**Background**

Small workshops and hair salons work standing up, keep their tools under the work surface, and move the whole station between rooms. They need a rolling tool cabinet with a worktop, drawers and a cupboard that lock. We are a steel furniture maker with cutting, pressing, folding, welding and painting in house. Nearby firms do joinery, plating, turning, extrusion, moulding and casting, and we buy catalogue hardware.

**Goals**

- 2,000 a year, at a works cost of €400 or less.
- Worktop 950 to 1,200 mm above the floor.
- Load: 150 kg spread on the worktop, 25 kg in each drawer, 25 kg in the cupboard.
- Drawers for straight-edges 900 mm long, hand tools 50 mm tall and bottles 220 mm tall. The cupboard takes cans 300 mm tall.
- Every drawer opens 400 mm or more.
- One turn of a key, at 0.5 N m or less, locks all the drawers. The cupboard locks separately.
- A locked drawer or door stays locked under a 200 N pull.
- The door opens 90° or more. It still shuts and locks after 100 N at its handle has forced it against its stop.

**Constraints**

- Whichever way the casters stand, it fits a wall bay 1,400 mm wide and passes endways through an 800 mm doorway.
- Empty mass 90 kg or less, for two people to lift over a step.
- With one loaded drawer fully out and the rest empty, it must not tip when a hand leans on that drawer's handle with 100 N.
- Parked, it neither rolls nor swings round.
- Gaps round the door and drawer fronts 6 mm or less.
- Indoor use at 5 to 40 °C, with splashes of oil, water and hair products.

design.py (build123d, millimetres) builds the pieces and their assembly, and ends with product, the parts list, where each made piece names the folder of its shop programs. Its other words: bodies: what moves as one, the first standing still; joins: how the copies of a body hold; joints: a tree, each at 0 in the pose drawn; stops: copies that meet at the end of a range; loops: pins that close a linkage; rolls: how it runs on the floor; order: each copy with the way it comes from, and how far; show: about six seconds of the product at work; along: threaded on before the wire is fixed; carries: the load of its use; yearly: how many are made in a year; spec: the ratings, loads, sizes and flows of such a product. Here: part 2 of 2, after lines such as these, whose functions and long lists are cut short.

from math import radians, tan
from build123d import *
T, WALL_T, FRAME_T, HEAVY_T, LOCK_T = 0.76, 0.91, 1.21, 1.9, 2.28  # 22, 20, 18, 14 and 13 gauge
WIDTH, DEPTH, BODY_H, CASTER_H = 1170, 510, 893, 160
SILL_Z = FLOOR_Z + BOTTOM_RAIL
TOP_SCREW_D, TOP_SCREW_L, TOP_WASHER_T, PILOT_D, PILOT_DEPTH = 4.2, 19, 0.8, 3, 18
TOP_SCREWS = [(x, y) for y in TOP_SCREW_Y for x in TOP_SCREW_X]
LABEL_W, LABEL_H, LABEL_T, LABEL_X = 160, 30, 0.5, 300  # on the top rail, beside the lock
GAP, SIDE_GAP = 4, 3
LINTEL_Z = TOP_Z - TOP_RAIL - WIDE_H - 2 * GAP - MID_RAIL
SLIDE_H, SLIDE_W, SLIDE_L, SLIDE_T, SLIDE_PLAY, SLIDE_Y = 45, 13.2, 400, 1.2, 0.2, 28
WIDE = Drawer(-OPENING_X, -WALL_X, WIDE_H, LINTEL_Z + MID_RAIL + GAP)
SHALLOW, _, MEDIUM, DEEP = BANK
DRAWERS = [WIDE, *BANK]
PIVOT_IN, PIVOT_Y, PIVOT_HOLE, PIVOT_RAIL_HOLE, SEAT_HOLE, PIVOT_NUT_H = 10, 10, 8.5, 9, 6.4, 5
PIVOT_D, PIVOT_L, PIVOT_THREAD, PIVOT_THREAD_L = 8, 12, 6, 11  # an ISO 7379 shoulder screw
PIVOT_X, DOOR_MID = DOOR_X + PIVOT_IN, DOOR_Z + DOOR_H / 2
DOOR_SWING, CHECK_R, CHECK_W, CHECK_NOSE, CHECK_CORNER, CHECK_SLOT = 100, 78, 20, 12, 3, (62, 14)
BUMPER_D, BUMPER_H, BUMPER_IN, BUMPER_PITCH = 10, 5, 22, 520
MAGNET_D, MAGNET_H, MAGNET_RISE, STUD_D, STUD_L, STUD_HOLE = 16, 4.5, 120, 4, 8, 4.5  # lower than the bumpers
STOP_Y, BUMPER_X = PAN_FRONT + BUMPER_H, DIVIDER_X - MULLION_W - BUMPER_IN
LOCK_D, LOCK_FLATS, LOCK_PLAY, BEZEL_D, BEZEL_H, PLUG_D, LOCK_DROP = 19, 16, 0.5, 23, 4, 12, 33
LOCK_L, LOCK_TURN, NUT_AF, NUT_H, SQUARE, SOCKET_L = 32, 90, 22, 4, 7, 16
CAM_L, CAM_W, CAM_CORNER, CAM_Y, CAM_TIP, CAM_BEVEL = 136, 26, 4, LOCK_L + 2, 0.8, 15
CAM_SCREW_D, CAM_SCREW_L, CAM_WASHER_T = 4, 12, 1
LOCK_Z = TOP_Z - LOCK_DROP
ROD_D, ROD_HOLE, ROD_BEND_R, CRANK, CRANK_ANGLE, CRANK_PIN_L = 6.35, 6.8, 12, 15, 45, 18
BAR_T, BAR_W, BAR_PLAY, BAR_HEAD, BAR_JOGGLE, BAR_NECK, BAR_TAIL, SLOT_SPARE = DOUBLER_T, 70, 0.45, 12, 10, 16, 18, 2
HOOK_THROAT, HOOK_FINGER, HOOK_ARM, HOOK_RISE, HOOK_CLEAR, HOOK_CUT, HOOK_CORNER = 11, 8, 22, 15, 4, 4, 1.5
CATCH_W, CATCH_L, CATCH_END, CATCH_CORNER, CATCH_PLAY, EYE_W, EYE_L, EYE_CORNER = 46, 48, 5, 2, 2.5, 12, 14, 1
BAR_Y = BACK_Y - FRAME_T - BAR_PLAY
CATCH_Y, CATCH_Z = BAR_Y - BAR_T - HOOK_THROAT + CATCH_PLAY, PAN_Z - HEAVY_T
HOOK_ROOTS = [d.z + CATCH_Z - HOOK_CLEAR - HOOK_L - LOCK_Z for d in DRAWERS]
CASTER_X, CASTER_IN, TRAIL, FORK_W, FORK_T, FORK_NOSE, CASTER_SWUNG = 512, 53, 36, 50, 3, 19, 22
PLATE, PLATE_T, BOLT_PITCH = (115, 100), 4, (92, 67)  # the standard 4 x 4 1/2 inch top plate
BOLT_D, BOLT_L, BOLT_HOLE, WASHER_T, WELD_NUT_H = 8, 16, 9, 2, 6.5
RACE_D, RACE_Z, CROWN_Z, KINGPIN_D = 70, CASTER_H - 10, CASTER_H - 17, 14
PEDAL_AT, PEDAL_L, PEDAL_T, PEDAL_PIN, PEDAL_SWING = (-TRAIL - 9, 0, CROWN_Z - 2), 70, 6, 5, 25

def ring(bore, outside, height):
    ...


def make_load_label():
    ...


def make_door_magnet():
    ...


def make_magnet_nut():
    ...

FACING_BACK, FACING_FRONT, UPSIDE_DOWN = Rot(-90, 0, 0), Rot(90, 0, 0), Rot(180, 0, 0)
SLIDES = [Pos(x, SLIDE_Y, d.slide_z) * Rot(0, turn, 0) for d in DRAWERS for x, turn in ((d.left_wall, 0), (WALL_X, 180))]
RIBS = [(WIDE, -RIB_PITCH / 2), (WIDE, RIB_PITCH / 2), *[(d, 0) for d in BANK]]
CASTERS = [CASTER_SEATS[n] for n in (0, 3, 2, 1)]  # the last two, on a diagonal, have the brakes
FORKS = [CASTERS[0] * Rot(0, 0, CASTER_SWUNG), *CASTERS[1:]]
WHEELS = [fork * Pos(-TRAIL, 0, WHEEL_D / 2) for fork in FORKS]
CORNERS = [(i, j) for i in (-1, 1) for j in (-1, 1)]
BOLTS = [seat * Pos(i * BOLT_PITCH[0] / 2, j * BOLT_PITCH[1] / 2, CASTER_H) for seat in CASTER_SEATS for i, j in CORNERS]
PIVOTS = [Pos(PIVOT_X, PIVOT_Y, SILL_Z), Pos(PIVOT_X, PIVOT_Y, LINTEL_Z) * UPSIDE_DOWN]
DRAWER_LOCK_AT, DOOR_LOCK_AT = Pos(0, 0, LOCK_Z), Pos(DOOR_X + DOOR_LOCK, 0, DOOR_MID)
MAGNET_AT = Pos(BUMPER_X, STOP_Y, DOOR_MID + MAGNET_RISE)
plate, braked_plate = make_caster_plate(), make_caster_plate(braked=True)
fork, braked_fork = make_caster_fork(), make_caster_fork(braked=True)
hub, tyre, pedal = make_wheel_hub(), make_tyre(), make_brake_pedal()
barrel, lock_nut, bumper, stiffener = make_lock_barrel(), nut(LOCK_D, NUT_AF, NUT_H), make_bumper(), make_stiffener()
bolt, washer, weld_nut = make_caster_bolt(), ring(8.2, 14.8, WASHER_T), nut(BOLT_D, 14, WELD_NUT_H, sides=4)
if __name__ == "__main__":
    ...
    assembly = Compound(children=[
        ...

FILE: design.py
        PIVOTS[0] * ring(PIVOT_D + 0.2, 16, GAP),  # Door spacer
        *[Pos(BUMPER_X, STOP_Y, DOOR_MID + i * BUMPER_PITCH / 2) * FACING_BACK * bumper for i in (-1, 1)],  # Bumper
        MAGNET_AT * FACING_FRONT * make_door_magnet(),  # Door magnet

        MAGNET_AT * Pos(0, WALL_T) * FACING_BACK * make_magnet_nut(),  # Magnet nut
        Pos(LABEL_X, 0, LOCK_Z) * make_load_label(),  # Load label
        *[at * plate for at in CASTERS[:2]],  # Caster plate
        *[at * fork for at in FORKS[:2]],  # Caster fork
        *[at * hub for at in WHEELS[:2]],  # Caster hub
        *[at * tyre for at in WHEELS[:2]],  # Caster tyre
        *[at * braked_plate for at in CASTERS[2:]],  # Brake caster plate
        *[at * braked_fork for at in FORKS[2:]],  # Brake caster fork
        *[at * hub for at in WHEELS[2:]],  # Brake caster hub
        *[at * tyre for at in WHEELS[2:]],  # Brake caster tyre
        *[at * Pos(PEDAL_AT) * pedal for at in FORKS[2:]],  # Brake pedal
        *[at * Pos(0, 0, -PLATE_T) * UPSIDE_DOWN * washer for at in BOLTS],  # Caster washer
        *[at * Pos(0, 0, -PLATE_T - WASHER_T) * UPSIDE_DOWN * bolt for at in BOLTS],  # Caster bolt
    ])


# ---- Product ----

X, Y, Z = [1, 0, 0], [0, 1, 0], [0, 0, 1]
LEFT, FRONT, BELOW = [-1, 0, 0], [0, -1, 0], [0, 0, -1]


def copies(name, first, last):
    return [f"{name}-{n}" for n in range(first, last + 1)]


def put(names, way, travel):
    return {"put": [names] if isinstance(names, str) else names, "from": way, "travel": travel}


def lead(names, *moves):
    return {"put": [names] if isinstance(names, str) else names, "path": moves}


def stage(body, on, slide, *members):
    # A slide draws out its full length in two stages, and its own detent holds it shut.
    return {"name": body, "type": "slide", "on": on, "moves": body, "at": list(SLIDES[slide - 1].position), "axis": FRONT,
            "range": [0, SLIDE_L / 2], "holds_by": [f"{m} member-{slide}" for m in members]}


def drawn(n, travel):
    return {f"{joint} {n}": travel / 2 for joint in ("left runner", "right runner", "drawer")}


def made(names, material, finish):
    return {n: {"folder": n.lower().replace(" ", "_"), "material": material, "finish": finish} for n in names}


def unit(bought, parts):
    return {n: {"bought": bought, "material": m, "finish": f, "grams": g} for n, (m, f, g) in parts.items()}


def thread(male, d, pitch, start, end):
    return {"male": male, "d": d, "pitch": pitch, "from": start, "to": end}


STEEL, BLACK, ZINC = "steel DC01", "#101112 paint", "zinc steel"
CASTER_PARTS = {"plate": (STEEL, BLACK, 420), "fork": (STEEL, BLACK, 430), "hub": ("aluminium A380", "chrome", 150),
                "tyre": ("TPU", "black rubber", 400)}
pieces = {
    **made(["Floor", "Side", "Left wall", "Right wall", "Divider", "Bottom rail", "Middle rail", "Shelf",
            "Back", "Stiffener", "Bar guide", "Top panel", "Rod bracket", "Wide pan", "Shallow pan", "Medium pan", "Deep pan",
            "Deep back", "Drawer rib", "Wide front", "Shallow front", "Medium front", "Deep front", "Catch", "Door",
            "Door stiffener"], STEEL, BLACK),
    **{n: {**p, "set": True} for n, p in made(["Long pull", "Short pull", "Door pull"], "aluminium 6063-T6", "aluminium").items()},
    **made(["Wide liner", "Liner"], "foam", "black foam"),
    **made(["Worktop"], "beech", "beech"),
    **made(["Lock rod"], "structural steel S355", ZINC),
    **made(["Lock bar", "Door cam"], "mild steel S235", ZINC),
    **made(["Caster channel", "Cam keeper", "Pivot plate", "Door check", "Rail plate", "Stop plate"], "mild steel S235", BLACK),
    **unit(f"full-extension ball-bearing drawer slide {SLIDE_H} x {SLIDE_L}, 45 kg a pair, with stops and hold-in detent",
           {"Outer member": (STEEL, ZINC, 191), "Middle member": (STEEL, ZINC, 169), "Inner member": (STEEL, ZINC, 102)}),
    **unit("swivel plate caster 135 x 38, 150 kg", {f"Caster {n}": p for n, p in CASTER_PARTS.items()}),
    **unit("swivel plate caster 135 x 38, 150 kg, with over-centre total-lock brake for wheel and swivel",
           {"Brake pedal": (STEEL, BLACK, 70), **{f"Brake caster {n}": p for n, p in CASTER_PARTS.items()}}),
    **unit("tubular cam lock 19 x 32, quarter turn, with rod socket",
           {"Drawer lock": ("zinc", "chrome", 35), "Drawer lock plug": ("zinc", "chrome", 30)}),
    **unit("tubular cam lock 19 x 32, quarter turn, with square drive",
           {"Door lock": ("zinc", "chrome", 35), "Door lock plug": ("zinc", "chrome", 25)}),
    **unit("lock nut M19 x 1", {"Lock nut": (STEEL, ZINC, 4)}),
    **unit("DIN 928 square weld nut M8", {"Weld nut": ("mild steel S235", BLACK, 7)}),
    **unit("DIN 928 square weld nut M6", {"Pivot nut": ("mild steel S235", BLACK, 3)}),
    **unit("ISO 7379 shoulder screw 8 x 12, M6, with locking patch", {"Pivot screw": ("alloy steel 42CrMo4", ZINC, 11)}),
    **unit("ISO 8752 spring pin 2.5 x 12", {"Cross pin": ("spring steel", "blackened steel", 0.3)}),
    **unit("DIN 127 spring lock washer M8", {"Caster washer": ("spring steel", ZINC, 2)}),
    **unit("ISO 7093 large washer M4", {"Cam washer": (STEEL, ZINC, 0.8)}),
    **unit("nylon spacer 8.2 x 16 x 4", {"Door spacer": ("PA6", "black plastic", 0.7)}),
    **unit("neodymium pot magnet 16 x 4.5 in a steel cup, with stud M4 x 8, 60 N", {"Door magnet": (STEEL, "chrome", 7)}),
    **unit(f"self-adhesive aluminium label {LABEL_W} x {LABEL_H}, printed: shut all drawers before loading the front edge",
           {"Load label": ("aluminium 6063-T6", "aluminium", 6.5)}),
    **{n: {"bought": "ISO 15979 steel blind rivet 4 x 6", "material": "cold-heading steel C10C", "finish": ZINC, "grams": 1, "set": True}
       for n in ("Wall rivet", "Pan rivet")},
    "Cam screw": {"bought": f"ISO7380 M{CAM_SCREW_D}x{CAM_SCREW_L}"},
    "Worktop screw": {"bought": f"TAPPING {TOP_SCREW_D}x{TOP_SCREW_L}"},
    "Worktop washer": {"bought": "ISO7089 M4"},
    "Caster bolt": {"bought": f"ISO4017 M{BOLT_D}x{BOLT_L}"},
    "Bumper": {"bought": f"FOOT {BUMPER_D}x{BUMPER_H}"},
    "Magnet nut": {"bought": f"ISO10511 M{STUD_D}"},
}
for name, threads in {
    "Drawer lock": [thread(True, LOCK_D, 1, [0, 0, 0], [0, LOCK_L, 0])],
    "Door lock": [thread(True, LOCK_D, 1, [0, 0, 0], [0, LOCK_L, 0])],
    "Lock nut": [thread(False, LOCK_D, 1, [0, 0, 0], [0, 0, NUT_H])],
    "Weld nut": [thread(False, BOLT_D, 1.25, [0, 0, 0], [0, 0, WELD_NUT_H])],
    "Pivot nut": [thread(False, PIVOT_THREAD, 1, [0, 0, 0], [0, 0, PIVOT_NUT_H])],
    "Pivot screw": [thread(True, PIVOT_THREAD, 1, [0, 0, 0], [0, 0, -PIVOT_THREAD_L])],
    "Door magnet": [thread(True, STUD_D, 0.7, [0, 0, 0], [0, 0, -STUD_L])],
    "Door lock plug": [thread(False, CAM_SCREW_D, 0.7, [0, CAM_Y + LOCK_T - 0.2, 0], [0, CAM_Y - CAM_SCREW_L, 0])],
}.items():
    pieces[name]["threads"] = threads

bodies = {
    "cabinet": ["Floor-1"],
    "lock rod": ["Drawer lock plug-1", "Lock rod-1", "Cross pin-1"],
    "lock bar": ["Lock bar-1"],
    "door": ["Door-1", "Door pull-1", "Door lock-1", "Lock nut-2", "Cam keeper-1", "Pivot plate-1", "Door check-1",
             "Door stiffener-1"],
    "door cam": ["Door lock plug-1", "Door cam-1", "Cam washer-1", "Cam screw-1"],
}
joints = [
    {"name": "drawer key", "type": "hinge", "on": "cabinet", "moves": "lock rod", "at": [0, 0, LOCK_Z], "axis": Y,
     "range": [0, LOCK_TURN], "holds_by": ["Drawer lock plug-1", "Drawer lock-1"]},
    {"name": "lock bar", "type": "slide", "on": "cabinet", "moves": "lock bar", "at": [0, BAR_Y, LOCK_Z], "axis": Z,
     "range": [0, CRANK]},
    {"name": "door", "type": "hinge", "on": "cabinet", "moves": "door", "at": [PIVOT_X, PIVOT_Y, DOOR_MID], "axis": BELOW,
     "range": [0, DOOR_SWING], "holds_by": ["Door magnet-1", "Door-1"]},
    {"name": "door key", "type": "hinge", "on": "door", "moves": "door cam", "at": list(DOOR_LOCK_AT.position), "axis": FRONT,
     "range": [0, LOCK_TURN], "holds_by": ["Door lock plug-1", "Door lock-1"]},
]
stops = [{"joint": "door", "at": 0, "between": ["Door-1", "Bumper-1"]},
         {"joint": "door", "at": DOOR_SWING, "between": ["Door check-1", "Stop plate-1"]}]

# Laps that both electrodes reach are spot welded and nuts projection welded; closed laps, ends and edges are TIG stitched.
# The pans' rear tabs are spot welded to their own backs as well, which is left off this list
WELDS = {
    "Floor-1": ["Caster channel-1", "Caster channel-2", "Left wall-1", "Right wall-1", "Divider-1", "Side-1", "Side-2",
                "Bottom rail-1", "Back-1"],
    "Side-1": ["Left wall-1", "Bottom rail-1", "Middle rail-1", "Back-1", "Top panel-1"],
    "Side-2": ["Right wall-1", "Bottom rail-1", "Middle rail-1", "Back-1", "Top panel-1"],
    "Divider-1": ["Bottom rail-1", "Middle rail-1", "Shelf-1", "Shelf-2", "Back-1"],
    "Left wall-1": ["Shelf-1", "Shelf-2", "Back-1", "Top panel-1"],
    "Right wall-1": ["Back-1", "Top panel-1"],
    "Back-1": ["Bar guide-1", "Stiffener-1", "Stiffener-2", "Shelf-1", "Shelf-2", "Top panel-1"],
    "Rod bracket-1": ["Stiffener-1", "Stiffener-2"],
    "Rail plate-1": ["Bottom rail-1", "Pivot nut-1"],
    "Stop plate-1": ["Middle rail-1", "Pivot nut-2"],
    "Door-1": ["Cam keeper-1", "Pivot plate-1", "Door check-1", "Door stiffener-1"],
    "Door stiffener-1": ["Door check-1"],
    "Caster channel-1": copies("Weld nut", 1, 8),
    "Caster channel-2": copies("Weld nut", 9, 16),
    "Deep pan-1": ["Deep back-1"],
}
joins = [[a, b, "weld"] for a, others in WELDS.items() for b in others] + [
    ["Door pull-1", "Door-1", "crimp"],
    ["Cam screw-1", "Door lock plug-1", "glue"],  # thread locker
    ["Cross pin-1", "Lock rod-1", "press"], ["Cross pin-1", "Drawer lock plug-1", "press"],
    *[[n, "Divider-1", "glue"] for n in ("Bumper-1", "Bumper-2")],
    ["Load label-1", "Top panel-1", "glue"],
]

order = [
    put("Floor-1", Z, 0),
    *[step for n in (1, 2) for step in (
        {"group": f"channel {n}", "steps": [put(f"Caster channel-{n}", Z, 0), put(copies("Weld nut", 8 * n - 7, 8 * n), Z, 30)]},
        put(f"@channel {n}", BELOW, 40))],
    put(["Left wall-1", "Right wall-1"], Z, 40),
    put(["Side-1", "Side-2"], Z, 900),
    *[{"group": f"nut plate {n}", "steps": [put(seat, Z, 0), put(f"Pivot nut-{n}", way, 20)]}
      for n, seat, way in ((1, "Rail plate-1", BELOW), (2, "Stop plate-1", Z))],
    {"group": "bottom rail", "steps": [put("Bottom rail-1", Z, 0), put("@nut plate 1", Y, 40)]},
    put("@bottom rail", FRONT, 60),
    put("Divider-1", Z, 900),
    {"group": "middle rail", "steps": [put("Middle rail-1", Z, 0), put("@nut plate 2", Y, 40)]},
    put("@middle rail", FRONT, 60),
    put(["Shelf-1", "Shelf-2"], Y, 520),
    {"group": "back", "steps": [
        put("Back-1", Z, 0), put(["Bar guide-1", "Stiffener-1", "Stiffener-2"], FRONT, 30), put("Rod bracket-1", FRONT, 30)]},
    put("@back", Y, 60),
    put("Top panel-1", Z, 80),  # the body is powder coated after this step
]

for n in range(4):
    kind, number = ("Caster", n + 1) if n < 2 else ("Brake caster", n - 1)
    plate, fork, hub, tyre = (f"{kind} {part}-{number}" for part in CASTER_PARTS)
    pedals = [f"Brake pedal-{number}"] if n >= 2 else []
    axle = list(Plane(FORKS[n]).y_dir)
    bodies[f"fork {n + 1}"], bodies[f"wheel {n + 1}"] = [fork], [hub, tyre]
    joints += [
        {"name": f"swivel {n + 1}", "type": "hinge", "on": "cabinet", "moves": f"fork {n + 1}",
         "at": list((CASTERS[n] * Pos(0, 0, RACE_Z)).position), "axis": Z},
        {"name": f"wheel {n + 1}", "type": "hinge", "on": f"fork {n + 1}", "moves": f"wheel {n + 1}",
         "at": list(WHEELS[n].position), "axis": axle}]
    if pedals:
        bodies[f"pedal {number}"] = pedals
        joints.append({"name": f"brake {number}", "type": "hinge", "on": f"fork {n + 1}", "moves": f"pedal {number}",
                       "at": list((FORKS[n] * Pos(PEDAL_AT)).position), "axis": FRONT, "range": [0, PEDAL_SWING],
                       "holds_by": [*pedals, fork]})
        stops.append({"joint": f"brake {number}", "at": PEDAL_SWING, "between": [*pedals, tyre]})
    order.append(put([plate, fork, hub, tyre, *pedals], BELOW, 40))

order += [
    *[lead(copies(name, 1, 16)[k::4], [0, 0, -BOLT_L - 0.5], [100 * i, 45 * j, 0], [0, 0, -CASTER_H])
      for name in ("Caster washer", "Caster bolt") for k, (i, j) in enumerate(CORNERS)],
    put("Lock bar-1", Z, 850),
    put(["Drawer lock-1", "Drawer lock plug-1"], FRONT, 60),
    lead("Lock nut-1", [0, 60, 0], [0, 0, -90], [0, -120, 0]),
    put("Lock rod-1", Y, 500),
    lead("Cross pin-1", [0, 0, -90], [0, -80, 0]),
    put("Worktop-1", Z, 30),
    lead(copies("Worktop washer", 1, len(TOP_SCREWS)), [0, 0, -110], [0, -DEPTH, 0]),
    lead(copies("Worktop screw", 1, len(TOP_SCREWS)), [0, 0, -110], [0, -DEPTH, 0]),
    put(["Bumper-1", "Bumper-2", "Door magnet-1", "Load label-1"], FRONT, 50),
    lead("Magnet nut-1", [0, 20, 0], [-40, 0, 0], [0, -80, 0]),
    {"group": "door", "steps": [
        put("Door-1", Z, 0), put(["Cam keeper-1", "Pivot plate-1", "Door check-1"], Y, 30), put("Door stiffener-1", Y, 120),
        put("Door pull-1", Z, 600),  # the welded door is powder coated before its pull goes on
        put(["Door lock-1", "Door lock plug-1"], FRONT, 50), put("Lock nut-2", Y, 40),
        put("Door cam-1", Y, 20), put("Cam washer-1", Y, 20), put("Cam screw-1", Y, 20)]},
    {**put("@door", FRONT, 150), "turn": {"at": [PIVOT_X, PIVOT_Y, DOOR_MID], "axis": BELOW, "angle": DOOR_SWING / 2}},
    put("Door spacer-1", FRONT, 30),
    *[lead(f"Pivot screw-{n}", [0, 0, first], [0, 45, 0], [0, 0, -60], [0, -39, 0], [-PIVOT_X, 0, 0], [0, 40, 0], [0, 0, 80], [0, -80, 0])
      for n, first in ((1, 30), (2, 37 - LINTEL_Z + SILL_Z))],
]

DRAWER_PARTS = [
    ("Wide pan-1", "Wide front-1", "Long pull-1", "Wide liner-1"),
    ("Shallow pan-1", "Shallow front-1", "Short pull-1", "Liner-1"),
    ("Shallow pan-2", "Shallow front-2", "Short pull-2", "Liner-2"),
    ("Medium pan-1", "Medium front-1", "Short pull-3", "Liner-3"),
    ("Deep pan-1", "Deep front-1", "Short pull-4", "Liner-4"),
]
for n, (d, (tray, face, grip, mat)) in enumerate(zip(DRAWERS, DRAWER_PARTS), 1):
    catch, back = f"Catch-{n}", ["Deep back-1"] if d is DEEP else []
    ribs = [f"Drawer rib-{k}" for k, (owner, _) in enumerate(RIBS, 1) if owner is d]
    left, right, drawer = f"left runner {n}", f"right runner {n}", f"drawer {n}"
    bodies[left], bodies[right] = [f"Middle member-{2 * n - 1}"], [f"Middle member-{2 * n}"]
    bodies[drawer] = [tray, face, grip, mat, catch, *back, *ribs]
    joints += [stage(left, "cabinet", 2 * n - 1, "Middle", "Outer"), stage(drawer, left, 2 * n - 1, "Inner", "Middle"),
               {**stage(right, "cabinet", 2 * n, "Middle", "Outer"), "after": {left: SLIDE_L / 2}}]
    joins += [*[[piece, tray, "weld"] for piece in (face, catch, *ribs)], [grip, face, "crimp"], [mat, tray, "rests"]]
    steps = [put(tray, Z, 0), put([*ribs, catch], BELOW, 20), *[put(b, Z, d.height) for b in back], put(face, FRONT, 40),
             put(grip, X, d.front_w + 10)]  # the welded drawer is powder coated before its pull goes on
    for s, inward, outward in ((2 * n - 1, X, LEFT), (2 * n, LEFT, X)):
        outer, middle, inner = (f"{m} member-{s}" for m in ("Outer", "Middle", "Inner"))
        pan_rivets, wall_rivets = (copies(f"{kind} rivet", 3 * s - 2, 3 * s) for kind in ("Pan", "Wall"))
        wall = "Right wall-1" if inward is LEFT else "Left wall-1" if d is WIDE else "Divider-1"
        bodies[drawer] += [inner, *pan_rivets]
        joins += [[r, inner, "stake"] for r in pan_rivets] + [[r, wall, "stake"] for r in wall_rivets]
        steps += [put(inner, outward, 30), put(pan_rivets, inward, 20)]
        order += [put([outer, middle], inward, 30), put(wall_rivets, inward, 30)]
    order += [{"group": f"drawer {n}", "steps": [*steps, put(mat, Z, d.height)]}, put(f"@drawer {n}", FRONT, DEPTH + 10)]

product = {
    "name": "Rolling tool cabinet",
    "yearly": 2000,
    "pieces": pieces,
    "bodies": bodies,
    "joins": joins,
    "joints": joints,
    "stops": stops,
    "loops": [{"between": ["lock bar", "lock rod"], "type": "slot", "along": X,
               "at": [-CRANK, BAR_Y - BAR_JOGGLE - BAR_T / 2, LOCK_Z], "axis": Y}],
    "rolls": {"along": X, "wheels": [["wheel 1", "Caster tyre-1"], ["wheel 2", "Caster tyre-2"],
                                     ["wheel 3", "Brake caster tyre-1"], ["wheel 4", "Brake caster tyre-2"]]},
    "order": order,
    # Rated for 25 kg a drawer, with one drawer out at a time
    "carries": [{"on": ["Worktop-1"], "newtons": 1500}, *[{"on": [parts[0]], "newtons": 250} for parts in DRAWER_PARTS]],
    "spec": {"work": [{"drive": "drawer key", "by": "finger", "out": "lock bar", "travel": CRANK, "newtons": 10}],
             "loads": [{"joint": "door", "newtons": 100},
                       {"on": "Lock bar-1", "newtons": 222, "way": FRONT,
                        "at": [0, CATCH_Y - CATCH_PLAY, LOCK_Z + HOOK_ROOTS[2] + HOOK_ARM + HOOK_CLEAR + HEAVY_T / 2]}]},
    "show": [
        {"move": drawn(1, SLIDE_L), "seconds": 1},
        {"move": {**drawn(1, 0), "door": DOOR_SWING}, "seconds": 1},
        {"move": {**drawn(5, SLIDE_L), "door": 0}, "seconds": 1},
        {"move": drawn(5, 0), "seconds": 0.8},
        {"move": {"drawer key": LOCK_TURN, "door key": LOCK_TURN, "swivel 1": -CASTER_SWUNG}, "seconds": 0.7},
        {"move": {"roll": 300}, "seconds": 1.3},
        {"move": {"brake 1": PEDAL_SWING, "brake 2": PEDAL_SWING}, "seconds": 0.4},
    ],
}
